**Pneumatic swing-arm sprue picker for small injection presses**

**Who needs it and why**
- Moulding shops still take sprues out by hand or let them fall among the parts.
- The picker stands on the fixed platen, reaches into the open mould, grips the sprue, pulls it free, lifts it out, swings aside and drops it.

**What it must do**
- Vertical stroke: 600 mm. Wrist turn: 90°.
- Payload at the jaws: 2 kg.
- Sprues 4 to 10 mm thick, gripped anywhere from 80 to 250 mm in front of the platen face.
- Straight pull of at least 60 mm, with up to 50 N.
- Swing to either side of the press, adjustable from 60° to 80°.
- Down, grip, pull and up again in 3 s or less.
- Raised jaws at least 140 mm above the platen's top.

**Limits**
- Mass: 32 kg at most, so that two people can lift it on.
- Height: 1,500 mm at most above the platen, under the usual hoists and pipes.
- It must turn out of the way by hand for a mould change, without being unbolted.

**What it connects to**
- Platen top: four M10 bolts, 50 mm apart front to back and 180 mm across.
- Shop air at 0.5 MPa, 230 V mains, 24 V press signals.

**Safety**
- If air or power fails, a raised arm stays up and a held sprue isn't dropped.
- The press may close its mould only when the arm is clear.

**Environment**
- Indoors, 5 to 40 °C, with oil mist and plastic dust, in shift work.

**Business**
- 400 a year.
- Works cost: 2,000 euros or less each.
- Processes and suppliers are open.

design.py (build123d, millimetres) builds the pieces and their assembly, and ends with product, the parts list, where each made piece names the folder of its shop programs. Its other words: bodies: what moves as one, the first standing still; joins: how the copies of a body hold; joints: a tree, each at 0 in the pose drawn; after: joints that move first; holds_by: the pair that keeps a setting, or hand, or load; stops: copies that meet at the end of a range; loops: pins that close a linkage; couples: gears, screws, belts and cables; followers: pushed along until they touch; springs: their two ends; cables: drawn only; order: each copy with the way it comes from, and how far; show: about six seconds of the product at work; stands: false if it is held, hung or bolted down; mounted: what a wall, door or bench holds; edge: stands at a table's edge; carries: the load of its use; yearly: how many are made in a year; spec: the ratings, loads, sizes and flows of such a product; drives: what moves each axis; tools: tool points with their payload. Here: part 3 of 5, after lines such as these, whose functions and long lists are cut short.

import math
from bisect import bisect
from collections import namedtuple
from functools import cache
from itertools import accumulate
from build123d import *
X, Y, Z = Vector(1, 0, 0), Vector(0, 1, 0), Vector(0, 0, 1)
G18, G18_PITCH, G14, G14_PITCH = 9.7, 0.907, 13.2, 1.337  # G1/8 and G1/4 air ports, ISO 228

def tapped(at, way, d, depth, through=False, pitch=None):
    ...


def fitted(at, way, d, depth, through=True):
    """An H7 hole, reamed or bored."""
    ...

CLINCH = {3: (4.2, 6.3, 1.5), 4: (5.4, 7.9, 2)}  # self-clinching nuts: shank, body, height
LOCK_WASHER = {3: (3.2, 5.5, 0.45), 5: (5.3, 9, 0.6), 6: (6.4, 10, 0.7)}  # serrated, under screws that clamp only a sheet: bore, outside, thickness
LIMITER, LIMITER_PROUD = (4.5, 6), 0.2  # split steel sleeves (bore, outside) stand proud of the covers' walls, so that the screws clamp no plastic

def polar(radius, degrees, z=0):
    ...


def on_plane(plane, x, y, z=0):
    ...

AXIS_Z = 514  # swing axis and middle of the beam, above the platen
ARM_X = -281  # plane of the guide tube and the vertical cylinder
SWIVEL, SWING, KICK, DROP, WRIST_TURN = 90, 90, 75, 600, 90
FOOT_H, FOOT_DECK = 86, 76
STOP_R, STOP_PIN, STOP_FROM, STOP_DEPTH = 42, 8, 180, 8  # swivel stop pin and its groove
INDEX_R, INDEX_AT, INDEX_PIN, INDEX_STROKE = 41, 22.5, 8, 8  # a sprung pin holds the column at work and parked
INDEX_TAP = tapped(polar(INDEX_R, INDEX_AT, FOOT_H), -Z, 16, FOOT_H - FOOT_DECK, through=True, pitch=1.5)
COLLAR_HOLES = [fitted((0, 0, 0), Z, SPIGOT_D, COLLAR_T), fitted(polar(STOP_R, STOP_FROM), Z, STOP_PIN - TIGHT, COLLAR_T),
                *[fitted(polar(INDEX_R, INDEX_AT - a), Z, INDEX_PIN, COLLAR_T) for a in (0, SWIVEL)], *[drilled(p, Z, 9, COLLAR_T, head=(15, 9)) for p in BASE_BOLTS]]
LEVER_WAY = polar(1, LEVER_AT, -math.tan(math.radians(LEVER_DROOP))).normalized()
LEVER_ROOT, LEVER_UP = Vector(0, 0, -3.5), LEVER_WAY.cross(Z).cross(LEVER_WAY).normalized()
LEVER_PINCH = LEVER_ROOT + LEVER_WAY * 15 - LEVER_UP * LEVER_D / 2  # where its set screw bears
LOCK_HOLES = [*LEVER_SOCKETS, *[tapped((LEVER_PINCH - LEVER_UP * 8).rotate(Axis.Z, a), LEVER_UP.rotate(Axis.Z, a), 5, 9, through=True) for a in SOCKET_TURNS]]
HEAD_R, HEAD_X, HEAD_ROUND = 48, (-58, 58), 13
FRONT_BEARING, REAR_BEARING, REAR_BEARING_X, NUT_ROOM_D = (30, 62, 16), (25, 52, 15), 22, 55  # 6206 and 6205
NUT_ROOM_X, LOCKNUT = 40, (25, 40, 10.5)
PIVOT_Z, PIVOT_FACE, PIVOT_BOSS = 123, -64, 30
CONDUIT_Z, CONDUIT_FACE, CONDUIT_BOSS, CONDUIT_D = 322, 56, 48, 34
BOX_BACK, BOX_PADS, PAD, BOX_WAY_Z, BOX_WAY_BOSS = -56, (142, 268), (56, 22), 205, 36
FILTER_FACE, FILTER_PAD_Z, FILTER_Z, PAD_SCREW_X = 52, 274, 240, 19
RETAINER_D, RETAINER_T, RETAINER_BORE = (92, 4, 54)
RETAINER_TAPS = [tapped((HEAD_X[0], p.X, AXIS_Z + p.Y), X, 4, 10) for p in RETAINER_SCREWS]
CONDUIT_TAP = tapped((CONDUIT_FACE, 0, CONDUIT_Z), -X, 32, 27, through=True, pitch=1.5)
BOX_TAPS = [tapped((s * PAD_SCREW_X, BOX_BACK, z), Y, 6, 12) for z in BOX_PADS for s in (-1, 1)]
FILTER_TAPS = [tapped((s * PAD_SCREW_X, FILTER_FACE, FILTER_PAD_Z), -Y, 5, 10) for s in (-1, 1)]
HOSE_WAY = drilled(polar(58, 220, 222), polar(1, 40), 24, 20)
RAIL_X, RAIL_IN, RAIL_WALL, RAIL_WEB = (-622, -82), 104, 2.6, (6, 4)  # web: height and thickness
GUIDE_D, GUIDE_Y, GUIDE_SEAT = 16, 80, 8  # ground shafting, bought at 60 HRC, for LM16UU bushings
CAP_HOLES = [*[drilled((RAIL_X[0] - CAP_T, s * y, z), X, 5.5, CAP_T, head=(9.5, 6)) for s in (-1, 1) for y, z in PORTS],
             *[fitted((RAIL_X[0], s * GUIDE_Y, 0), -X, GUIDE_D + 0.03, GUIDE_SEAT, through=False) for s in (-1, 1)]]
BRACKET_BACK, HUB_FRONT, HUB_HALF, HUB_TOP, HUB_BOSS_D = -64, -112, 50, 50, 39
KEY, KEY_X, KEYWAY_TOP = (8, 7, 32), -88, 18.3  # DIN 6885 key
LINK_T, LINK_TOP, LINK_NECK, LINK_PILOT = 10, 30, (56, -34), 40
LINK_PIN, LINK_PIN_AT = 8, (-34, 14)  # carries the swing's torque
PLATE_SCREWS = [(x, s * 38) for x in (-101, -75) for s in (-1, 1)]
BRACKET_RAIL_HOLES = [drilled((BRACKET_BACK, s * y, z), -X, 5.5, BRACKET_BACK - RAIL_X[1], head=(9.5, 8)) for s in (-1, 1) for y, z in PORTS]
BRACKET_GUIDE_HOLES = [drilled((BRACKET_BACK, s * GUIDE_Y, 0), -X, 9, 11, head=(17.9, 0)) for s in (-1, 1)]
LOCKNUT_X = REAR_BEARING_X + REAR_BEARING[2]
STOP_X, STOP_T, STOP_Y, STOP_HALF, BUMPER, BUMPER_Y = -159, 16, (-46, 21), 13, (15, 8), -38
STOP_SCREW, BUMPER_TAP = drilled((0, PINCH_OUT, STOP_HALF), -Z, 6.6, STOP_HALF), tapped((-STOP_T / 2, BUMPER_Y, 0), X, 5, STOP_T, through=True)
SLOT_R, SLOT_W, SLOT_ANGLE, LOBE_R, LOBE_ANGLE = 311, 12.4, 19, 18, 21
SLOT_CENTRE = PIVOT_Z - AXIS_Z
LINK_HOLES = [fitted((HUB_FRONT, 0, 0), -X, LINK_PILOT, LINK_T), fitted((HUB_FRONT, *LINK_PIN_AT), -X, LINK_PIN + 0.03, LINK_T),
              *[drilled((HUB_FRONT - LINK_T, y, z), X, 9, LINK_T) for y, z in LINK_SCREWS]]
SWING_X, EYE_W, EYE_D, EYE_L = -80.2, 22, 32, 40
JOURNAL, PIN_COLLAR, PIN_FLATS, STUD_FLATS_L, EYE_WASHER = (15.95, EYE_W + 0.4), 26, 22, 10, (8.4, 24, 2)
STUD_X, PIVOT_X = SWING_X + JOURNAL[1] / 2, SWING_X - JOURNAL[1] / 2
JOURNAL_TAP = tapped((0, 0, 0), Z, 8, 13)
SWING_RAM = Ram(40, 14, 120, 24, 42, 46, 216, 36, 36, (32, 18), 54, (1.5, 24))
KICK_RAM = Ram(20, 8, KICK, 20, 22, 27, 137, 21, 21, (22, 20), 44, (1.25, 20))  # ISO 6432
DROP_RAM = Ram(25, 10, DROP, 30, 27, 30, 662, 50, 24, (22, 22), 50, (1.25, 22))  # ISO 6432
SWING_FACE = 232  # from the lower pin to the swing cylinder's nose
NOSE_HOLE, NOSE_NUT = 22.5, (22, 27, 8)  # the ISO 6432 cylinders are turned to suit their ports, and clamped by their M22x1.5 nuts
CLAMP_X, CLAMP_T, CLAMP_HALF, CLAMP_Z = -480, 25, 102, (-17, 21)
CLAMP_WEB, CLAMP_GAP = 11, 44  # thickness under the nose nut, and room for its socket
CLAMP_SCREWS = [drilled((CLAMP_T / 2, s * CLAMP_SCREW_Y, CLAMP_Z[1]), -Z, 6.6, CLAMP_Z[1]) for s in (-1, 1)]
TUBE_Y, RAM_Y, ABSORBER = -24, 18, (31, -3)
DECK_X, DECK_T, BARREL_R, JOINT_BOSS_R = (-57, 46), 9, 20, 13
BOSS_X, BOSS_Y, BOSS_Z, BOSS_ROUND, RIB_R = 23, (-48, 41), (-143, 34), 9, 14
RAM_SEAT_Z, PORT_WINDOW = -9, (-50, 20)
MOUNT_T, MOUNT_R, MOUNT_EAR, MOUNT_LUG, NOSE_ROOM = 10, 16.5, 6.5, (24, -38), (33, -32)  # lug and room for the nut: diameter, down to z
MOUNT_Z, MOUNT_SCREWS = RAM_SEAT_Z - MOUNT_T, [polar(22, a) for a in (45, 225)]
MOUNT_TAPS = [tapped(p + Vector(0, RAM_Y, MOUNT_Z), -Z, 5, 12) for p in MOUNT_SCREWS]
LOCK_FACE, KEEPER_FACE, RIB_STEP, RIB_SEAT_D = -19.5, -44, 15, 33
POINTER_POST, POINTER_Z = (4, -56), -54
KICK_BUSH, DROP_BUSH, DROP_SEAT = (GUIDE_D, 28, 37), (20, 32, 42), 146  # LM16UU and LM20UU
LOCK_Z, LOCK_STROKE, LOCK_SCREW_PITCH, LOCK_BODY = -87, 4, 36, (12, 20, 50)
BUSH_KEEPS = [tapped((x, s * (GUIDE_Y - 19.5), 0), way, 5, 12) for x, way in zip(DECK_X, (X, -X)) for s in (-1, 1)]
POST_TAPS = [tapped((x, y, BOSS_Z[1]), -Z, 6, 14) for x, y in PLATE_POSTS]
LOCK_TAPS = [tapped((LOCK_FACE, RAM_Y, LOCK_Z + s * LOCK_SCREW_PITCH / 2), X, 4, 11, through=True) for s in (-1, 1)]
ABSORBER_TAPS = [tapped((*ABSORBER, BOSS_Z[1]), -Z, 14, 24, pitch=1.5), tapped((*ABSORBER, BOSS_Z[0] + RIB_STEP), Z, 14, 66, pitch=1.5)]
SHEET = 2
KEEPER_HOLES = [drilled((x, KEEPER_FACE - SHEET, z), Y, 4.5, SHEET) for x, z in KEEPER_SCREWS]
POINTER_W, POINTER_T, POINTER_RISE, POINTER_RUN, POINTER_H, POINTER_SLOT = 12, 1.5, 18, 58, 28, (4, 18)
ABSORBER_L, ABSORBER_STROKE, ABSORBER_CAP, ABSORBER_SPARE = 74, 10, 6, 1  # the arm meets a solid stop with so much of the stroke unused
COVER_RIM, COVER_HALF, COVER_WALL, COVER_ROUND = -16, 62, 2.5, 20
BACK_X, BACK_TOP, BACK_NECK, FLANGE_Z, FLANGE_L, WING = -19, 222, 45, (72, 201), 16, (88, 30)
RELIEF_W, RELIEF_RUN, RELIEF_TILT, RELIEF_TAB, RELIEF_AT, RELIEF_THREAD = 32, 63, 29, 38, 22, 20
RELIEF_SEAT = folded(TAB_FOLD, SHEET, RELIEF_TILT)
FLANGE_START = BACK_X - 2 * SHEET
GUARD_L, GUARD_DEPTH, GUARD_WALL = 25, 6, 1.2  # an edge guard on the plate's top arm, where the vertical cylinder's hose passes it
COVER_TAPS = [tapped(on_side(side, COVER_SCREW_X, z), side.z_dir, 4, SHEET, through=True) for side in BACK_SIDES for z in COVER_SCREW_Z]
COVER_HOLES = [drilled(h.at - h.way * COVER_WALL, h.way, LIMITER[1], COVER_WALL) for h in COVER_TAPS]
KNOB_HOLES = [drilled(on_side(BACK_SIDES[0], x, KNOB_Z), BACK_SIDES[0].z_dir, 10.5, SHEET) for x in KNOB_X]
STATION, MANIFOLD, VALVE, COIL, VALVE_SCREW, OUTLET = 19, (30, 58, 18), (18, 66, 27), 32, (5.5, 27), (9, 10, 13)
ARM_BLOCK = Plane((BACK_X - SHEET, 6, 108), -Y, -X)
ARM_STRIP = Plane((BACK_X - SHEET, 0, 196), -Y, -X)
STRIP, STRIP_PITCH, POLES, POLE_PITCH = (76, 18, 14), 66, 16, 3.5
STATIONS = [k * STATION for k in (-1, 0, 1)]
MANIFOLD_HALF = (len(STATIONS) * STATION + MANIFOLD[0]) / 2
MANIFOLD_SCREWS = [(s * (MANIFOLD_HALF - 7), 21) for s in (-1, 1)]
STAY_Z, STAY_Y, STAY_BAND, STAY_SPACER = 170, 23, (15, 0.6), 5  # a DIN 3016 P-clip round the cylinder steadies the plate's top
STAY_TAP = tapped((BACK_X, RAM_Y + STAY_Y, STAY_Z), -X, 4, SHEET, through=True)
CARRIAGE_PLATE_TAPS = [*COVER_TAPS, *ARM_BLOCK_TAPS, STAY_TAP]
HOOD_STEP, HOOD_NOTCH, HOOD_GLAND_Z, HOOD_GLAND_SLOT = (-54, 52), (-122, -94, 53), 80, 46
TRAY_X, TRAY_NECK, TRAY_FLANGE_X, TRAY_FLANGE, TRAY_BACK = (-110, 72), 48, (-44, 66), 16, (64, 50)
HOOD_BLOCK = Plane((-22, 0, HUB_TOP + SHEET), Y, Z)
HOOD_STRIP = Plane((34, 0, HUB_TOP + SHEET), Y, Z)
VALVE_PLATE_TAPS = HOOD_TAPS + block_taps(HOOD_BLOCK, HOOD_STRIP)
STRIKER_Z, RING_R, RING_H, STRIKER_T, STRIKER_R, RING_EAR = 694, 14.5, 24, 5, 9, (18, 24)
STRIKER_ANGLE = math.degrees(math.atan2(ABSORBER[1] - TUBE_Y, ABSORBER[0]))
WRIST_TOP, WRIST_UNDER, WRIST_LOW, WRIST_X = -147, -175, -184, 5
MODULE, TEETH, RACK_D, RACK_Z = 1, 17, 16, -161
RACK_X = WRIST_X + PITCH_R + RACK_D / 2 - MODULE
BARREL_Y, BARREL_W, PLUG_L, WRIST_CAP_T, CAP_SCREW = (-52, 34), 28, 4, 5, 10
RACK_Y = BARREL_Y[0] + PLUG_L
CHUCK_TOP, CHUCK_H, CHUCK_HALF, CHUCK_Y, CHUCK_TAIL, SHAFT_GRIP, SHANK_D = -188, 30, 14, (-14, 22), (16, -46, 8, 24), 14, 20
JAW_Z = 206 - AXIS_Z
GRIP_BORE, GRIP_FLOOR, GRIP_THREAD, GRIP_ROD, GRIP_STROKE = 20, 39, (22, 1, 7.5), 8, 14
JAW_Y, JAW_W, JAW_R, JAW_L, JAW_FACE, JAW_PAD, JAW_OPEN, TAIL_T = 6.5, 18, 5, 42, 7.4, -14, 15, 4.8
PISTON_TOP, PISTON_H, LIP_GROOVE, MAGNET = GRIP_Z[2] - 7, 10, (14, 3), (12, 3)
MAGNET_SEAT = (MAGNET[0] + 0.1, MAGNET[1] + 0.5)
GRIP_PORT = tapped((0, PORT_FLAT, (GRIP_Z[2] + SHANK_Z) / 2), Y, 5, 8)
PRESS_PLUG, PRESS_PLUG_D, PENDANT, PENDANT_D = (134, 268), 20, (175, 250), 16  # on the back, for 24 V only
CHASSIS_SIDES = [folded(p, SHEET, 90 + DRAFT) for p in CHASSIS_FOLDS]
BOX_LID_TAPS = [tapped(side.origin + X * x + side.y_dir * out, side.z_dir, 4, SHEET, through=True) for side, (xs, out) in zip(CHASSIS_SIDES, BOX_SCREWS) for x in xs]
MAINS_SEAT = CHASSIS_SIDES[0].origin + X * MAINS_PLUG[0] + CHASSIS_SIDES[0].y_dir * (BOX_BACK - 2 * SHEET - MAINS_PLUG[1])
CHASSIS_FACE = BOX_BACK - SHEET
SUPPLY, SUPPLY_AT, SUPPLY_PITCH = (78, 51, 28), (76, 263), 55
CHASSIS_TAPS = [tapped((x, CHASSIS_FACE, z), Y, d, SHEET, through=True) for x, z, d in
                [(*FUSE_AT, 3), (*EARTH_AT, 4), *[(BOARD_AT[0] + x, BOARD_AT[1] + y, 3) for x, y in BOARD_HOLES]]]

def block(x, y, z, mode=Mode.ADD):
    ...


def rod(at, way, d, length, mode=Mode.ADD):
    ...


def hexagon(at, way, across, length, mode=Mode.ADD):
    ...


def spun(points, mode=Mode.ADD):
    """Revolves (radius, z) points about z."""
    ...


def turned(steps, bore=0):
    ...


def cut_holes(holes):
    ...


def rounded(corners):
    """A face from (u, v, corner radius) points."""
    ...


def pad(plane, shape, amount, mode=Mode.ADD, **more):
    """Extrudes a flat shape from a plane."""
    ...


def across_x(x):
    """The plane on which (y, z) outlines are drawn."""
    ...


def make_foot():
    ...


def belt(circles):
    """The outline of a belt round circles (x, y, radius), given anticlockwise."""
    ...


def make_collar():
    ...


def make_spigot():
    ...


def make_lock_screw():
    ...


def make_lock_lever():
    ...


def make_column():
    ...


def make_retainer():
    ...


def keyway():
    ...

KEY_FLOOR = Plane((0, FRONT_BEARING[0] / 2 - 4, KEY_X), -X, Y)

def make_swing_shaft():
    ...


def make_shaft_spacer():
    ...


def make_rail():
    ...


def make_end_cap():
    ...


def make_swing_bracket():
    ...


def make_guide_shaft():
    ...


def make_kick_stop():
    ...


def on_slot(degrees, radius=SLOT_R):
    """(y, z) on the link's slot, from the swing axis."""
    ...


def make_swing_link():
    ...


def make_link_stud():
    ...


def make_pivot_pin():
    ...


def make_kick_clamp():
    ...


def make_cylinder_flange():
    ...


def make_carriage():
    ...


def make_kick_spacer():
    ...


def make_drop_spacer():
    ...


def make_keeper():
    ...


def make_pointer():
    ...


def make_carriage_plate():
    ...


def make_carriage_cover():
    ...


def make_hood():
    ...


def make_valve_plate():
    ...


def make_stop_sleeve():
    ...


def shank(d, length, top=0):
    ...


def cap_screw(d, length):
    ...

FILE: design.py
@cache
def button_screw(d, length):
    head, key = {3: (5.7, 2), 4: (7.6, 2.5), 5: (9.5, 3), 8: (14, 5)}[d]
    with BuildPart() as screw:
        with BuildSketch(Plane.XZ):
            with BuildLine():
                side = Polyline((0.2 * head, 0.55 * d), (0, 0.55 * d), *shank(d, length), (head / 2, 0), (head / 2, 0.08 * d))
                RadiusArc(side @ 0, side @ 1, 0.6 * head)
            make_face()
        revolve(axis=Axis.Z)
        hexagon(Z * 0.55 * d, -Z, key, 0.33 * d, Mode.SUBTRACT)
    return screw.part


@cache
def sunk_screw(d, length):
    with BuildPart() as screw:
        spun([*shank(d, length, -0.62 * d), (1.12 * d, 0), (0, 0)])
        hexagon((0, 0, 0), -Z, {3: 2, 4: 2.5, 8: 5}[d], 0.44 * d, Mode.SUBTRACT)
    return screw.part


@cache
def set_screw(d, length):
    with BuildPart() as screw:
        spun([*shank(d, length), (0, 0)])
        hexagon((0, 0, 0), -Z, d / 2, 0.39 * length, Mode.SUBTRACT)
    return screw.part


@cache
def nut(d, across, height):
    with BuildPart() as part:
        hexagon((0, 0, 0), Z, across, height)
        edge = min(0.062 * across, height / 3)
        spun([(d / 2, 0), (across / 2, 0), (0.6 * across, edge), (0.6 * across, height - edge), (across / 2, height), (d / 2, height)], Mode.INTERSECT)
    return part.part


@cache
def ring(bore, outside, height, edge=0):
    r, R = bore / 2, outside / 2
    with BuildPart() as part:
        spun([(r + edge, 0), (R - edge, 0), (R, edge), (R, height - edge), (R - edge, height), (r + edge, height), (r, height - edge), (r, edge)] if edge else [(r, 0), (R, 0), (R, height), (r, height)])
    return part.part


@cache
def clinch_nut(d):
    neck, body, height = CLINCH[d]
    with BuildPart() as part:
        spun([(d / 2, -0.9), (neck / 2, -0.9), (neck / 2, 0), (body / 2, 0), (body / 2, height), (d / 2, height)])
    return part.part


@cache
def dowel(d, length):
    with BuildPart() as pin:
        spun([(0, 0), (0.4 * d, 0), (d / 2, 0.1 * d), (d / 2, length - 0.1 * d), (0.4 * d, length), (0, length)])
    return pin.part


@cache
def o_ring(bore, cord):
    with BuildPart() as seal:
        Torus((bore + cord) / 2, cord / 2)
    return seal.part


def race_d(bearing):
    return bearing[0] + 0.32 * (bearing[1] - bearing[0])


def inner_race(bearing):
    return ring(bearing[0], race_d(bearing), bearing[2], 0.3)


def outer_race(bearing):
    """The outer ring with its balls and seals."""
    R, r, lip, h = bearing[1] / 2, race_d(bearing) / 2 + 0.15, (bearing[1] - 0.28 * (bearing[1] - bearing[0])) / 2, bearing[2]
    with BuildPart() as part:
        spun([(r, 0.3), (lip, 0.3), (lip, 0), (R - 0.3, 0), (R, 0.3), (R, h - 0.3), (R - 0.3, h), (lip, h), (lip, h - 0.3), (r, h - 0.3)])
    return part.part


def ball_bushing(size):
    return ring(size[0] + 0.02, size[1], size[2], 0.5)


def make_key():
    with BuildPart() as key:
        pad(Plane.XY, keyway(), KEY[1])
    return key.part


def make_locknut():
    """Slotted for a hook spanner or a pin socket; its crown holds the nylon ring that locks it."""
    bore, outside, height = LOCKNUT
    with BuildPart() as part:
        spun([(bore / 2, 0), (16.5, 0), (16.5, 1), (outside / 2, 1), (outside / 2, 7), (17, 7), (17, height - 1.5), (15.5, height), (bore / 2, height)])
        with PolarLocations(outside / 2, 4):
            Box(5, 5, 2 * height, mode=Mode.SUBTRACT)
    return part.part


def make_index_plunger():
    """Its threaded body and hexagon."""
    with BuildPart() as body:
        spun([(0, 0), (7.4, 0), (8, -0.6), (8, -26), (0, -26)])
        hexagon(-Z * 26, -Z, 17, 8)
        rod((0, 0, 0), -Z, INDEX_PIN + 0.01, 34, Mode.SUBTRACT)
        rod(-Z * 10, -Z, 11, INDEX_STROKE + 3, Mode.SUBTRACT)
    return body.part


def make_index_pin():
    """Sprung out, with its knob."""
    with BuildPart() as pin:
        turned((-56, [(28, -48), (16, -34), (INDEX_PIN - 0.03, -13), (10.9, -10), (INDEX_PIN - 0.03, INDEX_STROKE)]))
    return pin.part


def make_bumper():
    with BuildPart() as bumper:
        spun([*shank(5, 10), (BUMPER[0] / 2, 0), (BUMPER[0] / 2, BUMPER[1] - 1.5), (BUMPER[0] / 2 - 1.5, BUMPER[1]), (0, BUMPER[1])])
    return bumper.part


def make_lip_seal():
    """Its two lips open upward, toward the air; they are drawn as they stand free."""
    r, R = LIP_GROOVE[0] / 2, GRIP_BORE / 2
    with BuildPart() as seal:
        spun([(r, 0), (R - 0.3, 0), (R + 0.2, 2.2), (R - 0.4, 2.55), (R - 1.2, 1.2), (r + 1.2, 1.2), (r + 0.5, 2.55), (r - 0.15, 2.2)])
    return seal.part


def make_magnet():
    with BuildPart() as magnet:
        Cylinder(MAGNET[0] / 2, MAGNET[1], align=(Align.CENTER, Align.CENTER, Align.MIN))
        chamfer(magnet.edges().filter_by(GeomType.CIRCLE), 0.15)
    return magnet.part


def make_head_plug():
    with BuildPart() as plug:
        r = NUT_ROOM_D / 2
        spun([(0, 2), (r + 1, 1.5), (r + 2.5, 0), (r + 0.1, 0), (r + 0.1, -7), (r - 0.5, -8), (r - 2, -8), (r - 2, 0), (0, 0)])
    return plug.part

# ================================================================ Air units
def ram_ports(ram):
    """The G1/8 ports of a cylinder, at its nose and at its tail."""
    inset = 18 if ram.bore > 25 else 11
    return [tapped((0, 1 - ram.cap / 2, z), Y, G18, 7, through=True, pitch=G18_PITCH) for z in (-inset, inset - ram.length)]


def ram_wall(ram):
    return (ram.length - ram.stroke - ram.piston) / 2


@cache
def ram_barrel(ram):
    """A round-body cylinder: z runs out along the rod from its mounting face."""
    cap, tube, nose = ram.cap / 2, ram.barrel / 2, ram.nose[0] / 2
    with BuildPart() as barrel:
        spun([(0, -ram.length), (cap - 1, -ram.length), (cap, 1 - ram.length), (cap, ram.tail - ram.length), (tube, ram.tail - ram.length), (tube, -ram.front), (cap, -ram.front),
              (cap, -1), (cap - 1, 0), (nose, 0), (nose, ram.nose[1] - 1), (nose - 1, ram.nose[1]), (0, ram.nose[1])])
        for z in ((-ram.length, ram.tail - ram.length), (-ram.front, 0)):
            for s in (-1, 1):
                block((-cap, cap), (s * (cap - 1), s * cap), z, Mode.SUBTRACT)
        rod(-Z * ram_wall(ram), -Z, ram.bore, ram.stroke + ram.piston, Mode.SUBTRACT)
        rod(Z * ram.nose[1], -Z, ram.rod + 0.1, ram.nose[1] + ram_wall(ram), Mode.SUBTRACT)
        cut_holes(ram_ports(ram))
    return barrel.part


def ram_magnet(ram):
    """The ring in its piston that works the reed switches."""
    with BuildPart() as magnet:
        with Locations((0, 0, ram_wall(ram) - ram.length + ram.piston / 2 - 2.5)):
            add(ring(ram.bore - 8, ram.bore - 1, 5))
    return magnet.part


def ram_rod(ram, magnetic=True):
    """Its piston and rod, drawn in."""
    back = ram_wall(ram) - ram.length
    middle, front = back + ram.piston / 2, back + ram.piston
    groove = [(ram.bore - 0.1, middle - 2.5), (ram.bore - 8, middle + 2.5)] if magnetic else []
    with BuildPart() as part:
        turned((back, [*groove, (ram.bore - 0.1, front), (ram.rod, ram.out)]))
    return part.part


def make_swing_cylinder():
    with BuildPart() as cylinder:
        add(ram_barrel(SWING_RAM))
        pad(across_x(-EYE_W / 2), rounded([(-15, -SWING_RAM.length, 0), (-15, -SWING_FACE - 15, 14.9), (15, -SWING_FACE - 15, 14.9), (15, -SWING_RAM.length, 0)]), EYE_W)
        rod((-EYE_W / 2, 0, -SWING_FACE), X, 16, EYE_W, Mode.SUBTRACT)
        for port in ram_ports(SWING_RAM):  # cushion needles
            rod(Z * port.at.Z + polar(20, 205), polar(1, 205), 11, 5)
            rod(Z * port.at.Z + polar(25, 205), -polar(1, 205), 6, 1.5, Mode.SUBTRACT)
    return cylinder.part


def make_vertical_cylinder():
    with BuildPart() as cylinder:
        add(ram_barrel(DROP_RAM))
        rod(-Z * DROP_RAM.length, -Z, 20, 15)
    return cylinder.part


def make_rod_eye():
    with BuildPart() as eye:
        rod((-EYE_W / 2, 0, 0), X, EYE_D, EYE_W)
        pad(Plane.XY.offset(-EYE_L), rounded([(i * 10.5, k * 11, 4) for i, k in ((-1, -1), (1, -1), (1, 1), (-1, 1))]), EYE_L)
        cut_holes([fitted((-EYE_W / 2, 0, 0), X, 16, EYE_W)])
        rod(-Z * EYE_L, Z, SWING_RAM.rod, 22, Mode.SUBTRACT)
    return eye.part


JOINT_L = 33


def make_floating_joint():
    with BuildPart() as joint:
        spun([*shank(8, 11), (9, 0), (10, 1), (10, 19), (8, 21), (0, 21)])
        hexagon(Z * 21, Z, 13, JOINT_L - 21)
        rod(Z * JOINT_L, -Z, 8, 13, Mode.SUBTRACT)
    return joint.part


Fitting = namedtuple("Fitting", "thread screwed body height reach hose knob")
BIG_CONTROL, SMALL_CONTROL = Fitting(G18, 6, 14, 12, 24, 6, 11), Fitting(5, 4, 10, 8, 16, 3, 8)
TOP_ELBOW, SMALL_ELBOW = Fitting(G18, 6, 15, 11, 30, 6, 0), Fitting(5, 4, 9, 7, 14, 3, 0)
DROP_ORIFICES = (1.4, 1.7)  # in the vertical cylinder's lower and upper fittings: the air that leaves through them caps the arm's speed, down and up


@cache
def elbow(f):
    """A push-in elbow, with a needle's knob if it is a speed control: its hose leaves along x."""
    top = f.height + f.body / 2 + 1
    with BuildPart() as part:
        spun([*shank(f.thread, f.screwed), (f.body / 2 - 1, 0), (f.body / 2 - 1, 2), (f.body / 2, 2), (f.body / 2, top - 1), (f.body / 2 - 1, top), (0, top)])
        rod(Z * f.height, X, f.hose + 4.6, f.reach - 2)
        rod(Z * f.height, X, f.hose + 3, f.reach)
        rod(Z * f.height + X * f.reach, -X, f.hose, 6, Mode.SUBTRACT)
        if f.knob:
            hexagon(Z * top, Z, 0.6 * f.body, 3)
            rod(Z * top, Z, 4, f.knob)
            rod(Z * (top + f.knob), -Z, 0.7 * f.body, f.knob / 3)
    return part.part


def orifice(height, d):
    """The air's way down from a fitting's tube, with a fixed orifice at the end of its G1/8 thread."""
    rod(Z * height, -Z, 4, height + 4, Mode.SUBTRACT)
    rod(-Z * 3, -Z, d, 4, Mode.SUBTRACT)


def make_straight_fitting():
    with BuildPart() as part:
        spun([*shank(G18, 6), (5, 0), (5, 15), (3, 15), (3, 8), (0, 8)])
        hexagon((0, 0, 0), Z, 12, 7)
        orifice(8, DROP_ORIFICES[0])
    return part.part


def make_upper_fitting():
    with BuildPart() as part:
        add(elbow(TOP_ELBOW))
        rod(Z * TOP_ELBOW.height - X * 3, X, 5, TOP_ELBOW.reach + 3, Mode.SUBTRACT)
        orifice(TOP_ELBOW.height, DROP_ORIFICES[1])
    return part.part


def panel_control(hose):
    """An in-line speed control behind a panel at z = 0; its hoses leave along x."""
    with BuildPart() as part:
        block((-9, 9), (-7, 7), (-15, 0))
        rod((-20, 0, -8), X, 12, 40)
        for s in (-1, 1):
            rod((s * 20, 0, -8), -s * X, hose, 7, Mode.SUBTRACT)
        spun([(0, 0), (5, 0), (5, 9), (2, 9), (2, 11), (4.9, 11), (4.9, 15), (4.2, 16), (0, 16)])
    return part.part


VALVE_TAPS = [tapped((x + s * VALVE_SCREW[0], s * (VALVE_SCREW[1] - 2), MANIFOLD[2]), -Z, 3, 10) for x in STATIONS for s in (-1, 1)]


def manifold(hoses):
    """A valve base with a fitting or a plug on its supply gallery, and a silencer, at each end."""
    with BuildPart() as base:
        block((-MANIFOLD_HALF, MANIFOLD_HALF), (-MANIFOLD[1] / 2, MANIFOLD[1] / 2), (0, MANIFOLD[2]))
        for (x, y), hose in zip(MANIFOLD_SCREWS, hoses):
            rod((x, y, 0), Z, 4.5, MANIFOLD[2], Mode.SUBTRACT)
            rod((x, 0, MANIFOLD[2]), Z, 13, 16 if hose else 3)
            if hose:
                rod((x, 0, MANIFOLD[2] + 16), -Z, hose, 8, Mode.SUBTRACT)
            rod((x, -y, MANIFOLD[2]), Z, 11, 13)
        cut_holes(VALVE_TAPS)
    return base.part


@cache
def solenoid_valve(hose, outlets=(-1, 1)):
    """Its coils lie together at one end."""
    width, length, height = VALVE
    elbow_d = max(hose + 4, 10)
    with BuildPart() as valve:
        block((-width / 2, width / 2), (-length / 2, length / 2), (0, height))
        block((0.5 - width / 2, width / 2 - 0.5), (length / 2, length / 2 + COIL), (2, height - 1))
        for s in (-1, 1):
            rod((s * VALVE_SCREW[0], s * (VALVE_SCREW[1] - 2), 0), Z, 3.4, height, Mode.SUBTRACT)
        for s in outlets:
            rod((0, s * OUTLET[0], height), Z, elbow_d + 1, OUTLET[1] + elbow_d / 2 + 0.5)
            rod((0, s * OUTLET[0], height + OUTLET[1]), s * Y, elbow_d, OUTLET[2])
            rod((0, s * (OUTLET[0] + OUTLET[2]), height + OUTLET[1]), -s * Y, hose, 6, Mode.SUBTRACT)
    return valve.part


def make_absorber():
    with BuildPart() as body:
        spun([*shank(14, ABSORBER_L), (2.55, 0), (2.55, -8), (5, -8), (5, -12 - ABSORBER_STROKE), (0, -12 - ABSORBER_STROKE)])
    return body.part


def make_absorber_plunger():
    """Pushed right in."""
    with BuildPart() as plunger:
        turned((-12 - ABSORBER_STROKE, [(9.9, -8 - ABSORBER_STROKE), (5, 0), (11, ABSORBER_CAP)]))
    return plunger.part


LOCK_PORT = tapped((LOCK_BODY[1] / 2, -10, -LOCK_BODY[0] / 2), -X, 5, 4.5, through=True)


def make_lock_cylinder():
    deep, wide, high = LOCK_BODY
    with BuildPart() as body:
        with BuildSketch(Plane.XY.offset(-deep)):
            RectangleRounded(wide, high, 4)
            with Locations((0, -LOCK_SCREW_PITCH / 2), (0, LOCK_SCREW_PITCH / 2)):
                Circle(2.25, mode=Mode.SUBTRACT)
        extrude(amount=deep)
        rod((0, 0, 0), Z, 9.95, 7)
        rod(Z * -2, -Z, 10, LOCK_STROKE + 3, Mode.SUBTRACT)
        rod(Z * -2, Z, 6.05, 9, Mode.SUBTRACT)
        cut_holes([LOCK_PORT])
    return body.part


def make_lock_pin():
    """Drawn back by the supply air."""
    with BuildPart() as pin:
        turned((-5 - LOCK_STROKE, [(9.9, -2 - LOCK_STROKE), (6, 9)]))
    return pin.part


FILTER_Y, FILTER_W = 81, 40
FILTER_PORTS = [tapped((0, FILTER_Y + s * FILTER_W / 2, FILTER_Z), -s * Y, G14, 11, through=True, pitch=G14_PITCH) for s in (-1, 1)]
GAUGE_PORT = tapped((-FILTER_W / 2, FILTER_Y, FILTER_Z), X, G18, 8, through=True, pitch=G18_PITCH)


def make_filter_regulator():
    """With its knob, bowl and wall bracket; it stands as on the column."""
    top, half = FILTER_Z + 18, FILTER_W / 2
    with BuildPart() as unit:
        pad(Plane.XY.offset(FILTER_Z - 18), rounded([(i * half, FILTER_Y + k * half, 4) for i, k in ((-1, -1), (1, -1), (1, 1), (-1, 1))]), 36)
        rod((0, FILTER_Y, top), Z, 26, 38)
        rod((0, FILTER_Y, FILTER_Z - 18), -Z, 34, 42)
        rod((0, FILTER_Y, FILTER_Z - 60), -Z, 10, 14)
        block((-half, half), (FILTER_FACE, FILTER_Y + half), (top, top + 2))
        block((-26, 26), (FILTER_FACE, FILTER_FACE + 2), (top, FILTER_PAD_Z + 9))
        cut_holes([*FILTER_PORTS, GAUGE_PORT])
        for h in FILTER_TAPS:
            rod(h.at, Y, 5.5, 2, Mode.SUBTRACT)
    return unit.part


def make_filter_fitting():
    with BuildPart() as part:
        spun([*shank(G14, 9), (6.5, 0), (6.5, 8), (0, 8)])
        hexagon((0, 0, 0), Z, 17, 5)
        rod(Z * 8, -Z, 8, 12, Mode.SUBTRACT)
        rod(Z * 8, -Z, 6, 17, Mode.SUBTRACT)
    return part.part


def make_gauge():
    with BuildPart() as gauge:
        spun([*shank(G18, 7), (7, 0), (7, 3), (18, 3), (20, 5), (20, 19), (19, 20), (18, 20), (18, 18.5), (0, 18.5)])
    return gauge.part


# ================================================================ Electrical units and cable fittings
SWITCH, SMALL_SWITCH, BAND = (11, 12, 28), (6, 7, 20), (0.5, 7)


@cache
def reed_switch(barrel, size=SWITCH):
    """A magnetic switch on the x side of a barrel, waisted for its band."""
    with BuildPart() as switch:
        block((barrel / 2, barrel / 2 + size[0]), (-size[1] / 2, size[1] / 2), (-size[2] / 2, size[2] / 2))
        with BuildSketch(Plane.XY.offset(-BAND[1] / 2)):
            Circle(barrel)
            add(band_line(barrel, size), mode=Mode.SUBTRACT)
        extrude(amount=BAND[1], mode=Mode.SUBTRACT)
    return switch.part


def band_line(barrel, size, more=0):
    return belt([(0, 0, barrel / 2 + more), (barrel / 2 + size[0] - size[1] / 2 - 0.5, 0, size[1] / 2 - 0.5 + more)])


@cache
def switch_band(barrel, size=SWITCH):
    with BuildPart() as band:
        pad(Plane.XY.offset(-BAND[1] / 2), band_line(barrel, size, BAND[0]), BAND[1])
        pad(Plane.XY.offset(-BAND[1] / 2), band_line(barrel, size), BAND[1], Mode.SUBTRACT)
    return band.part


def cable_tie(barrel, reach, hose):
    with BuildPart() as tie:
        pad(Plane.XY, belt([(0, 0, barrel / 2 + 1), (reach, 0, hose / 2 + 1)]), 4.8)
        pad(Plane.XY, belt([(0, 0, barrel / 2), (reach, 0, hose / 2)]), 4.8, Mode.SUBTRACT)
        block((reach + hose / 2 + 0.5, reach + hose / 2 + 5), (-3, 3), (-1, 5.8))
    return tie.part


def make_plate_stay():
    (width, thick), face = STAY_BAND, BACK_X + STAY_SPACER
    with BuildPart() as clip:
        rod((0, 0, -width / 2), Z, DROP_RAM.barrel + 2 * thick, width)
        block((face, face + 2 * thick), (0, STAY_Y + 7), (-width / 2, width / 2))
        rod((0, 0, -width / 2), Z, DROP_RAM.barrel, width, Mode.SUBTRACT)
        rod((face, STAY_Y, 0), X, 4.5, 2 * thick, Mode.SUBTRACT)
    return clip.part


CLIP_LANES = (-6, -14)


@cache
def make_hose_clip():
    """Two lines lie side by side in it; its back is at y = 0."""
    with BuildPart() as clip:
        with BuildSketch(across_x(-10)):
            add(rounded([(-20, -5, 4), (0, -5, 0), (0, 5, 0), (-20, 5, 4)]))
            with Locations((sum(CLIP_LANES) / 2, 0)):
                SlotOverall(16.4, 8, mode=Mode.SUBTRACT)
                Rectangle(5, 6, align=(Align.CENTER, Align.MIN), mode=Mode.SUBTRACT)
        extrude(amount=20)
    return clip.part


def make_hose_bush():
    with BuildPart() as bush:
        spun([(10, -10), (HOSE_WAY.d / 2 - 0.3, -10), (HOSE_WAY.d / 2 + 0.2, -9), (HOSE_WAY.d / 2 + 0.2, 0), (14, 0), (14, 1.5), (11, 1.5), (10, 0.5)])
    return bush.part


def make_edge_guard():
    """A U-section that grips a sheet; the sheet's edge lies on the x axis."""
    half = SHEET / 2 + GUARD_WALL
    with BuildPart() as guard:
        with BuildSketch(across_x(0)):
            add(rounded([(-GUARD_DEPTH, -half, 0.5), (GUARD_WALL, -half, 1.5), (GUARD_WALL, half, 1.5), (-GUARD_DEPTH, half, 0.5)]))
            Rectangle(GUARD_DEPTH, SHEET, align=(Align.MAX, Align.CENTER), mode=Mode.SUBTRACT)
        extrude(amount=-GUARD_L)
    return guard.part


GLAND_L = 40


def make_conduit_gland():
    with BuildPart() as gland:
        hexagon((0, 0, 0), Z, 38, 8)
        spun([(0, -12), (15.4, -12), (16, -11.4), (16, 8), (22, 8), (22, GLAND_L - 8), (19.5, GLAND_L), (0, GLAND_L)])
        rod(-Z * 12, Z, 26, 60, Mode.SUBTRACT)
        rod(Z * 14, Z, CONDUIT_D + 0.5, 30, Mode.SUBTRACT)
    return gland.part


HOSE_D, HOSE_BORE, HOSE_GLAND_L, RELIEF_L = 12, 9, 25, 72


def make_hose_gland():
    with BuildPart() as gland:
        hexagon((0, 0, 0), Z, 22, 4)
        spun([*shank(16, 9, 5), (14, 5), (14, HOSE_GLAND_L - 6), (10, HOSE_GLAND_L), (0, HOSE_GLAND_L)])
        with PolarLocations(15, 10):
            with Locations((0, 0, 13)):
                Cylinder(2.2, 20, mode=Mode.SUBTRACT)
        rod(-Z * 9, Z, HOSE_BORE + 1, 40, Mode.SUBTRACT)
        rod(Z * 5, Z, HOSE_D + 0.4, 40, Mode.SUBTRACT)
    return gland.part


def make_strain_relief():
    coils = [(r, 16 + 7 * k + z) for k in range(8) for r, z in ((7.2, 0), (7.2, 2.5), (10 - 0.25 * k, 2.5), (10 - 0.25 * k, 7))]
    with BuildPart() as relief:
        hexagon((0, 0, 0), Z, 24, 4)
        spun([*shank(RELIEF_THREAD, 12, 4), (11.9, 4), (11.9, 13), (10.5, 16), *coils, (0, RELIEF_L)])
        rod(-Z * 12, Z, HOSE_D + 0.4, 90, Mode.SUBTRACT)
    return relief.part


def make_terminal_strip():
    with BuildPart() as strip:
        block((-STRIP[0] / 2, STRIP[0] / 2), (-STRIP[1] / 2, STRIP[1] / 2), (0, 4))
        block((-POLES * POLE_PITCH / 2, POLES * POLE_PITCH / 2), (-STRIP[1] / 2, STRIP[1] / 2), (0, STRIP[2]))
        with Locations((0, 0, STRIP[2])):
            with GridLocations(POLE_PITCH, 9, POLES, 2):
                Cylinder(1.25, 3, mode=Mode.SUBTRACT)
        for s in (-1, 1):
            rod((s * STRIP_PITCH / 2, 0, 0), Z, 3.4, 4, Mode.SUBTRACT)
    return strip.part


SENSOR_PLUG = (12, 26, 19)


def make_sensor_plug():
    with BuildPart() as plug:
        block((-SENSOR_PLUG[2] / 2, SENSOR_PLUG[2] / 2), (-SENSOR_PLUG[1] + 7, 7), (0, SENSOR_PLUG[0]))
        rod((0, 0, 0), Z, 3.4, SENSOR_PLUG[0], Mode.SUBTRACT)
        block((3, 10), (-15, -6), (SENSOR_PLUG[0] - 3, SENSOR_PLUG[0]), Mode.SUBTRACT)
    return plug.part


SUPPLY_TAPS = [tapped((s * SUPPLY_PITCH / 2, 0, 0), Z, 3, 5, through=True) for s in (-1, 1)]


def make_power_supply():
    length, width, height = SUPPLY
    with BuildPart() as supply:
        block((-length / 2, length / 2), (-width / 2, width / 2), (0, height))
        block((-length / 2, 12 - length / 2), (-width / 2, width / 2), (15, height), Mode.SUBTRACT)
        with Locations((6, 0, height)):
            with GridLocations(7, 7, 8, 5):
                Cylinder(2, 2, mode=Mode.SUBTRACT)
        with Locations((6 - length / 2, 0, 15)):
            with GridLocations(0, 8, 1, 5):
                Cylinder(2.7, 4)
        cut_holes(SUPPLY_TAPS)
    return supply.part


def make_fuse_holder():
    with BuildPart() as holder:
        block((-6, 6), (-5, 5), (0, 3))
        block((-6, 6), (-38, -5), (0, 16))
        rod((0, 0, 0), Z, 3.4, 3, Mode.SUBTRACT)
    return holder.part


def make_earth_lug():
    with BuildPart() as lug:
        add(ring(4.3, 9, 0.8))
        block((-2, 2), (-9, -3.5), (0, 0.8))
        block((-2.5, 2.5), (-17, -8), (0, 5))
    return lug.part


def panel_unit(d, inside, face, outside):
    """A round socket or sounder on a panel at z = 0."""
    with BuildPart() as unit:
        spun([*shank(d, inside), (face / 2, 0), (face / 2, outside - 1), (face / 2 - 1, outside), (face / 2 - 2.5, outside), (face / 2 - 2.5, outside * 0.6), (0, outside * 0.6)])
    return unit.part


# ================================================================ Places
def at(point, way=Z, x=None):
    return Plane(point, x_dir=x, z_dir=way).location


def seat(hole, over=0):
    """Where the head of a screw in this hole bears; over: what lies between the head and the hole."""
    return at(hole.at + hole.way * ((hole.head[1] if hole.head else 0) - over), -hole.way)


def locked(place, d):
    """Where a screw's head bears on the lock washer that lies at this place."""
    return place * Pos(0, 0, LOCK_WASHER[d][2])


def port(hole, outlet):
    return at(hole.at, -hole.way, outlet)


BEAM, CARRIAGE = Location((0, 0, AXIS_Z)), Location((ARM_X, 0, AXIS_Z))
SWIVEL_SEAT, CLAMP = Location((0, 0, FOOT_H)), Location((CLAMP_X, 0, AXIS_Z))
LOCK, INDEX = Location((0, 0, FOOT_DECK)), Location(INDEX_TAP.at - Z * 0.5)
SWING_WAY = Vector(0, *tuple(on_slot(-SLOT_ANGLE) - Vector(0, SLOT_CENTRE))[:2]).normalized()
LOWER_PIN = Vector(SWING_X, 0, PIVOT_Z)
UPPER_PIN = LOWER_PIN + SWING_WAY * SLOT_R
SWING_AT, KICK_AT = at(LOWER_PIN + SWING_WAY * SWING_FACE, SWING_WAY, X), CLAMP * at((0, 0, 0), X, Y)
DROP_AT = CARRIAGE * at((0, RAM_Y, RAM_SEAT_Z), -Z, Y)
STUD_AT, PIVOT_AT = at(UPPER_PIN + X * (STUD_X - SWING_X), -X), at((PIVOT_X, 0, PIVOT_Z), X)
LOCK_AT = CARRIAGE * at((LOCK_FACE, RAM_Y, LOCK_Z), X, Y)
ABSORBERS = [CARRIAGE * at((*ABSORBER, z - s * (ABSORBER_CAP + ABSORBER_SPARE)), s * Z) for z, s in ((STRIKER_Z - DROP, 1), (WRIST_TOP, -1))]
RING_AT = CARRIAGE * Location((0, TUBE_Y, STRIKER_Z), (0, 0, STRIKER_ANGLE))
WRIST, CHUCK, GRIPPER = (CARRIAGE * Location((WRIST_X, 0, z)) for z in (0, CHUCK_TOP, JAW_Z))
RACK_AT = CARRIAGE * at((RACK_X, RACK_Y, RACK_Z), Y, X)
WRIST_CAPS = [CARRIAGE * at((RACK_X, y, RACK_Z), way, X) for y, way in zip(BARREL_Y, (-Y, Y))]
JAWS = [GRIPPER * Rot(0, 0, turn) * Pos(0, -JAW_Y) * Rot(-JAW_OPEN, 0, 0) for turn in (0, 180)]
RAILS = [BEAM * Location((sum(RAIL_X) / 2, 0, 0), (0, 0, turn)) for turn in (180, 0)]
STOPS = [BEAM * Location((STOP_X + BUMPER[1] + STOP_T / 2, s * GUIDE_Y, 0), (0, 0, turn)) for s, turn in ((-1, 180), (1, 0))]
BLOCKS = [BEAM * HOOD_BLOCK.location, CARRIAGE * ARM_BLOCK.location]
VALVE_SEATS = [place * Pos(x, 0, MANIFOLD[2]) for place in BLOCKS for x in STATIONS]
SWING_VALVE, DUMP_VALVE, KICK_VALVE, WRIST_VALVE, GRIP_VALVE, DROP_VALVE = range(6)
STRIPS = [BEAM * HOOD_STRIP.location, CARRIAGE * ARM_STRIP.location]
RELIEF_PLACE = CARRIAGE * at(on_plane(RELIEF_SEAT, 0, RELIEF_AT), -RELIEF_SEAT.z_dir, Y)
KNOBS = [CARRIAGE * at(h.at + h.way * SHEET, -h.way, Z) for h in KNOB_HOLES]
GLANDS = [seat(CONDUIT_TAP), BEAM * at((TRAY_X[1] + 2 * SHEET, 0, HOOD_GLAND_Z), X)]
SUPPLY_PLACE = at((SUPPLY_AT[0], CHASSIS_FACE, SUPPLY_AT[1]), -Y, X)
MAINS_PLACE = at(MAINS_SEAT, -CHASSIS_SIDES[0].z_dir, X)
PRESS_PLACE, PENDANT_PLACE = (at((x, BOX_BACK, z), Y, X) for x, z in (PRESS_PLUG, PENDANT))
SWING_SWITCHES = [SWING_AT * Location((0, 0, z), (0, 0, 150)) for z in (SWING_RAM.tail - SWING_RAM.length + SWITCH[2] / 2, -SWING_RAM.front - SWITCH[2] / 2)]
ARM_SWITCH = DROP_AT * Location((0, 0, -(DROP_RAM.length + DROP) / 2), (0, 0, 20))  # beside the raised piston's magnet
# The sprue switch is on over the middle 11 mm of the magnet's travel: a 3 mm sprue stops the piston 2.5 mm short of shut, a 12 mm one 3 mm short of open
MAGNET_Z = PISTON_TOP - MAGNET_SEAT[1]
GRIP_SWITCH = GRIPPER * Location((0, 0, MAGNET_Z + (MAGNET[1] - GRIP_STROKE) / 2), (0, 0, 180))
SWING_TIE, SWING_TIE_REACH = SWING_AT * Location((0, 0, -96), (0, 0, -72)), 32
ARM_TIE, ARM_TIE_REACH = DROP_AT * Location((0, 0, -262), (0, 0, -84)), 25
WRIST_CONTROLS = [cap * at(Z * WRIST_CAP_T, Z, way) for cap, way in zip(WRIST_CAPS, (-Y, Y))]
SHEETS = {"Carriage plate-1": (CARRIAGE, CARRIAGE_PLATE_TAPS), "Valve plate-1": (BEAM, VALVE_PLATE_TAPS), "Box chassis-1": (Location(), BOX_LID_TAPS + CHASSIS_TAPS[:2])}
CLINCHED = {d: [(sheet, place * at(h.at + h.way * SHEET, h.way)) for sheet, (place, taps) in SHEETS.items() for h in taps if h.d == d] for d in CLINCH}
HOSE_CLIPS = [BEAM * Pos(x, RAIL_IN, z) for x, z in ((-175, 28), (-335, 28), (-270, -28), (-510, -28))]  # inside the far rail
LOOP_TIE = at((-345, 90, 463), (-3, 0, -1), (1, 0, -3))
GRIP_ELBOW = GRIPPER * port(GRIP_PORT, -X)
POST_SEATS, TRAY_SEATS = [CARRIAGE * seat(h, SHEET) for h in POST_TAPS], [BEAM * at((x, y, HUB_TOP + SHEET)) for x, y in PLATE_SCREWS]
FILTER_SEATS, CHASSIS_SEATS = [seat(h, 2) for h in FILTER_TAPS], [seat(h, SHEET) for h in BOX_TAPS]

if __name__ == "__main__":
    assembly = Compound(children=[
        Location() * make_foot(),  # Foot-1
        SWIVEL_SEAT * make_collar(),  # Collar-1
        SWIVEL_SEAT * make_spigot(),  # Spigot-1
        SWIVEL_SEAT * at(polar(STOP_R, STOP_FROM, 1 - STOP_DEPTH)) * dowel(STOP_PIN, 20),  # Stop pin-1
        *[SWIVEL_SEAT * seat(h) * cap_screw(8, 25) for h in COLLAR_HOLES if h.head],  # Collar screw
        LOCK * make_lock_screw(),  # Lock screw-1
        LOCK * at(LOCK_HOLES[0].at + LOCK_HOLES[0].way * LOCK_HOLES[0].depth, LEVER_WAY) * make_lock_lever(),  # Lock lever-1
        LOCK * at(LEVER_PINCH - LEVER_UP * 8, -LEVER_UP) * set_screw(5, 8),  # Lever screw-1
        INDEX * make_index_plunger(),  # Index plunger-1
        INDEX * make_index_pin(),  # Index pin-1
        at(polar(INDEX_R, INDEX_AT, FOOT_DECK), -Z) * nut(16, 24, 8),  # Index nut-1
        Location() * make_column(),  # Column-1
        seat(HOSE_WAY, -6.5) * make_hose_bush(),  # Hose bush-1
        BEAM * at(X * REAR_BEARING_X, X) * outer_race(REAR_BEARING),  # Rear bearing outer-1
        BEAM * at(X * REAR_BEARING_X, X) * inner_race(REAR_BEARING),  # Rear bearing inner-1
        BEAM * at(X * HEAD_X[0], X) * outer_race(FRONT_BEARING),  # Front bearing outer-1
        BEAM * at(X * HEAD_X[0], X) * inner_race(FRONT_BEARING),  # Front bearing inner-1
        BEAM * at((0, 0, 0), X) * make_shaft_spacer(),  # Shaft spacer-1
        BEAM * at(X * HEAD_X[0], -X, Y) * make_retainer(),  # Bearing retainer-1
        *[seat(h, RETAINER_T) * sunk_screw(4, 12) for h in RETAINER_TAPS],  # Retainer screw
        BEAM * at((0, 0, 0), X, -Z) * make_swing_shaft(),  # Swing shaft-1
        BEAM * at((0, 0, 0), X, -Z) * KEY_FLOOR.location * make_key(),  # Key-1
        BEAM * at(X * LOCKNUT_X, X) * make_locknut(),  # Locknut-1
        BEAM * at(X * HEAD_X[1], X) * make_head_plug(),  # Head plug-1
        BEAM * make_swing_bracket(),  # Swing bracket-1
        BEAM * make_swing_link(),  # Swing link-1
        *[BEAM * seat(h) * cap_screw(8, 25) for h in LINK_HOLES[2:]],  # Link screw
        BEAM * at((HUB_FRONT - LINK_T, *LINK_PIN_AT), X) * dowel(LINK_PIN, 20),  # Link pin-1
        STUD_AT * make_link_stud(),  # Link stud-1
        at(UPPER_PIN + X * (HUB_FRONT - LINK_T - SWING_X), -X) * ring(13, 24, 2.5),  # Stud washer-1
        at(UPPER_PIN + X * (HUB_FRONT - LINK_T - 2.5 - SWING_X), -X) * nut(12, 18, 10.8),  # Stud nut-1
        PIVOT_AT * make_pivot_pin(),  # Pivot pin-1
        *[place * seat(JOURNAL_TAP) * ring(*EYE_WASHER) for place in (PIVOT_AT, STUD_AT)],  # Eye washer
        *[place * seat(JOURNAL_TAP, EYE_WASHER[2]) * button_screw(8, 12) for place in (PIVOT_AT, STUD_AT)],  # Eye screw
        SWING_AT * make_swing_cylinder(),  # Swing cylinder-1
        SWING_AT * ram_rod(SWING_RAM),  # Swing rod-1
        SWING_AT * ram_magnet(SWING_RAM),  # Swing magnet-1
        at(UPPER_PIN, SWING_WAY, X) * make_rod_eye(),  # Rod eye-1
        at(UPPER_PIN - SWING_WAY * EYE_L, -SWING_WAY, X) * nut(14, 21, 7),  # Rod eye nut-1
        *[SWING_AT * port(h, way) * elbow(BIG_CONTROL) for h, way in zip(ram_ports(SWING_RAM), (-Z, Z))],  # Swing speed control
        *[place * reed_switch(SWING_RAM.barrel) for place in SWING_SWITCHES],  # Swing switch
        *[place * switch_band(SWING_RAM.barrel) for place in SWING_SWITCHES],  # Swing switch band
        SWING_TIE * cable_tie(SWING_RAM.barrel, SWING_TIE_REACH, 6),  # Swing hose tie-1
        *[BEAM * at((RAIL_X[1] + GUIDE_SEAT, s * GUIDE_Y, 0), -X) * make_guide_shaft() for s in (-1, 1)],  # Guide shaft
        *[BEAM * seat(h) * sunk_screw(8, 20) for h in BRACKET_GUIDE_HOLES],  # Guide screw
        *[place * make_kick_stop() for place in STOPS],  # Kick stop
        *[place * seat(STOP_SCREW) * cap_screw(6, 25) for place in STOPS],  # Stop screw
        *[BEAM * at((STOP_X + BUMPER[1], s * (GUIDE_Y + BUMPER_Y), 0), -X) * make_bumper() for s in (-1, 1)],  # Kick bumper
        *[place * make_rail() for place in RAILS],  # Rail
        *[BEAM * seat(h) * cap_screw(5, 20) for h in BRACKET_RAIL_HOLES + CAP_HOLES if h.head],  # Rail screw
        BEAM * make_end_cap(),  # End cap-1
        *[place * make_hose_clip() for place in HOSE_CLIPS],  # Hose clip
        LOOP_TIE * cable_tie(6, 6, 6),  # Loop tie-1
        CLAMP * make_kick_clamp(),  # Kick clamp-1
        *[CLAMP * seat(h) * cap_screw(6, 35) for h in CLAMP_SCREWS],  # Clamp screw
        KICK_AT * ram_barrel(KICK_RAM),  # Kick cylinder-1
        *[place * Pos(0, 0, web) * nut(*NOSE_NUT) for place, web in ((KICK_AT, CLAMP_WEB), (DROP_AT, MOUNT_T))],  # Nose nut
        KICK_AT * Pos(0, 0, KICK) * ram_rod(KICK_RAM, magnetic=False),  # Kick rod-1
        *[KICK_AT * port(h, Z) * elbow(BIG_CONTROL) for h in ram_ports(KICK_RAM)],  # Kick speed control
        CARRIAGE * at(X * DECK_X[0], -X) * make_floating_joint(),  # Floating joint-1
        CARRIAGE * at(X * (DECK_X[0] - JOINT_L), -X) * nut(8, 13, 4),  # Kick rod nut-1
        CARRIAGE * make_carriage(),  # Carriage-1
        *[CARRIAGE * at((x, s * GUIDE_Y, 0), way) * ball_bushing(KICK_BUSH) for x, way in zip(DECK_X, (X, -X)) for s in (-1, 1)],  # Kick bushing
        *[CARRIAGE * at((DECK_X[0] + KICK_BUSH[2], s * GUIDE_Y, 0), X) * make_kick_spacer() for s in (-1, 1)],  # Kick spacer

        *[CARRIAGE * Pos(0, TUBE_Y, BOSS_Z[0] + z) * ball_bushing(DROP_BUSH) for z in (0, DROP_SEAT - DROP_BUSH[2])],  # Arm bushing
        CARRIAGE * at((0, TUBE_Y, BOSS_Z[0] + DROP_BUSH[2])) * make_drop_spacer(),  # Arm spacer-1
        *[CARRIAGE * seat(h) * ring(5.3, 15, 1.2) for h in BUSH_KEEPS],  # Bushing washer
        *[CARRIAGE * seat(h, 1.2) * button_screw(5, 10) for h in BUSH_KEEPS],  # Bushing screw
        CARRIAGE * make_keeper(),  # Bushing keeper-1
        *[CARRIAGE * seat(h) * cap_screw(4, 8) for h in KEEPER_HOLES],  # Keeper screw
        CARRIAGE * make_pointer(),  # Pointer-1
        CARRIAGE * at((*POINTER_POST, POINTER_Z - POINTER_T), -Z) * cap_screw(5, 10),  # Pointer screw-1
        *[place * make_absorber() for place in ABSORBERS],  # Absorber
        *[place * Pos(0, 0, out) * make_absorber_plunger() for place, out in zip(ABSORBERS, (ABSORBER_STROKE, ABSORBER_SPARE))],  # Absorber plunger
        CARRIAGE * at(ABSORBER_TAPS[0].at, Z, Y) * make_stop_sleeve(),  # Stop sleeve-1
        CARRIAGE * at(ABSORBER_TAPS[1].at, -Z, Y) * nut(14, 21, 7),  # Absorber nut-1
        LOCK_AT * make_lock_cylinder(),  # Lock cylinder-1
        LOCK_AT * make_lock_pin(),  # Lock pin-1
        *[CARRIAGE * seat(h, LOCK_BODY[0]) * button_screw(4, 20) for h in LOCK_TAPS],  # Lock cylinder screw
        LOCK_AT * port(LOCK_PORT, Y) * elbow(SMALL_ELBOW),  # Lock elbow-1
        DROP_AT * make_vertical_cylinder(),  # Vertical cylinder-1
        CARRIAGE * Pos(0, RAM_Y, MOUNT_Z) * make_cylinder_flange(),  # Cylinder flange-1
        *[CARRIAGE * seat(h, MOUNT_T) * cap_screw(5, 20) for h in MOUNT_TAPS],  # Flange screw
        DROP_AT * ram_rod(DROP_RAM),  # Vertical rod-1
        DROP_AT * ram_magnet(DROP_RAM),  # Vertical magnet-1
        DROP_AT * port(ram_ports(DROP_RAM)[0], X) * make_straight_fitting(),  # Lower fitting-1
        DROP_AT * port(ram_ports(DROP_RAM)[1], Z) * make_upper_fitting(),  # Upper fitting-1
        ARM_SWITCH * reed_switch(DROP_RAM.cap),  # Arm switch-1
        ARM_SWITCH * switch_band(DROP_RAM.cap),  # Arm switch band-1
        ARM_TIE * cable_tie(DROP_RAM.barrel, ARM_TIE_REACH, 6),  # Arm hose tie-1
        CARRIAGE * make_carriage_plate(),  # Carriage plate-1
        CARRIAGE * Pos(FLANGE_START, RELIEF_W / 2, BACK_TOP - SHEET / 2) * make_edge_guard(),  # Edge guard-1
        *[place * ring(*LOCK_WASHER[6]) for place in POST_SEATS],  # Carriage plate lock washer
        *[locked(place, 6) * cap_screw(6, 12) for place in POST_SEATS],  # Carriage plate screw
        CARRIAGE * Pos(0, RAM_Y, STAY_Z) * make_plate_stay(),  # Plate stay-1
        CARRIAGE * seat(STAY_TAP) * ring(4.3, 8, STAY_SPACER),  # Stay spacer-1
        CARRIAGE * seat(STAY_TAP, STAY_SPACER + 2 * STAY_BAND[1]) * button_screw(4, 10),  # Stay screw-1
        *[place * panel_control(6) for place in KNOBS[:2]],  # Panel speed control
        KNOBS[2] * panel_control(3),  # Grip speed control-1
        *[place * Pos(0, 0, SHEET) * nut(10, 16, 5) for place in KNOBS],  # Panel nut
        RELIEF_PLACE * make_strain_relief(),  # Strain relief-1
        RELIEF_PLACE * at(-Z * SHEET, -Z) * nut(RELIEF_THREAD, 26, 6),  # Strain relief nut-1
        CARRIAGE * make_carriage_cover(),  # Carriage cover-1
        *[CARRIAGE * seat(h) * ring(*LIMITER, COVER_WALL + LIMITER_PROUD) for h in COVER_TAPS],  # Cover sleeve
        *[CARRIAGE * seat(h, LIMITER_PROUD) * button_screw(4, 8) for h in COVER_HOLES],  # Cover screw
        BEAM * make_valve_plate(),  # Valve plate-1
        *[place * ring(*LOCK_WASHER[5]) for place in TRAY_SEATS],  # Valve plate lock washer
        *[locked(place, 5) * cap_screw(5, 10) for place in TRAY_SEATS],  # Valve plate screw
        BLOCKS[0] * manifold((8, 0)),  # Hood manifold-1
        BLOCKS[1] * manifold((3, 8)),  # Arm manifold-1
        *[place * Pos(x, y, MANIFOLD[2]) * cap_screw(4, 22) for place in BLOCKS for x, y in MANIFOLD_SCREWS],  # Manifold screw
        VALVE_SEATS[DUMP_VALVE] * solenoid_valve(8, (-1,)),  # Dump valve-1
        VALVE_SEATS[SWING_VALVE] * solenoid_valve(6),  # Swing valve-1
        VALVE_SEATS[KICK_VALVE] * solenoid_valve(6),  # Kick valve-1
        VALVE_SEATS[DROP_VALVE] * solenoid_valve(6),  # Vertical valve-1
        VALVE_SEATS[WRIST_VALVE] * solenoid_valve(3),  # Wrist valve-1
        VALVE_SEATS[GRIP_VALVE] * solenoid_valve(3, (1,)),  # Grip valve-1
        *[place * seat(h, VALVE[2]) * cap_screw(3, 35) for place in BLOCKS for h in VALVE_TAPS],  # Valve screw
        *[place * make_terminal_strip() for place in STRIPS],  # Terminal strip
        *[place * Pos(s * STRIP_PITCH / 2, 0, 4) * button_screw(3, 8) for place in STRIPS for s in (-1, 1)],  # Strip screw
        *[place * make_conduit_gland() for place in GLANDS],  # Conduit gland
        GLANDS[1] * at(-Z * SHEET, -Z) * nut(32, 39, 7),  # Conduit nut-1
        BEAM * make_hood(),  # Hood-1
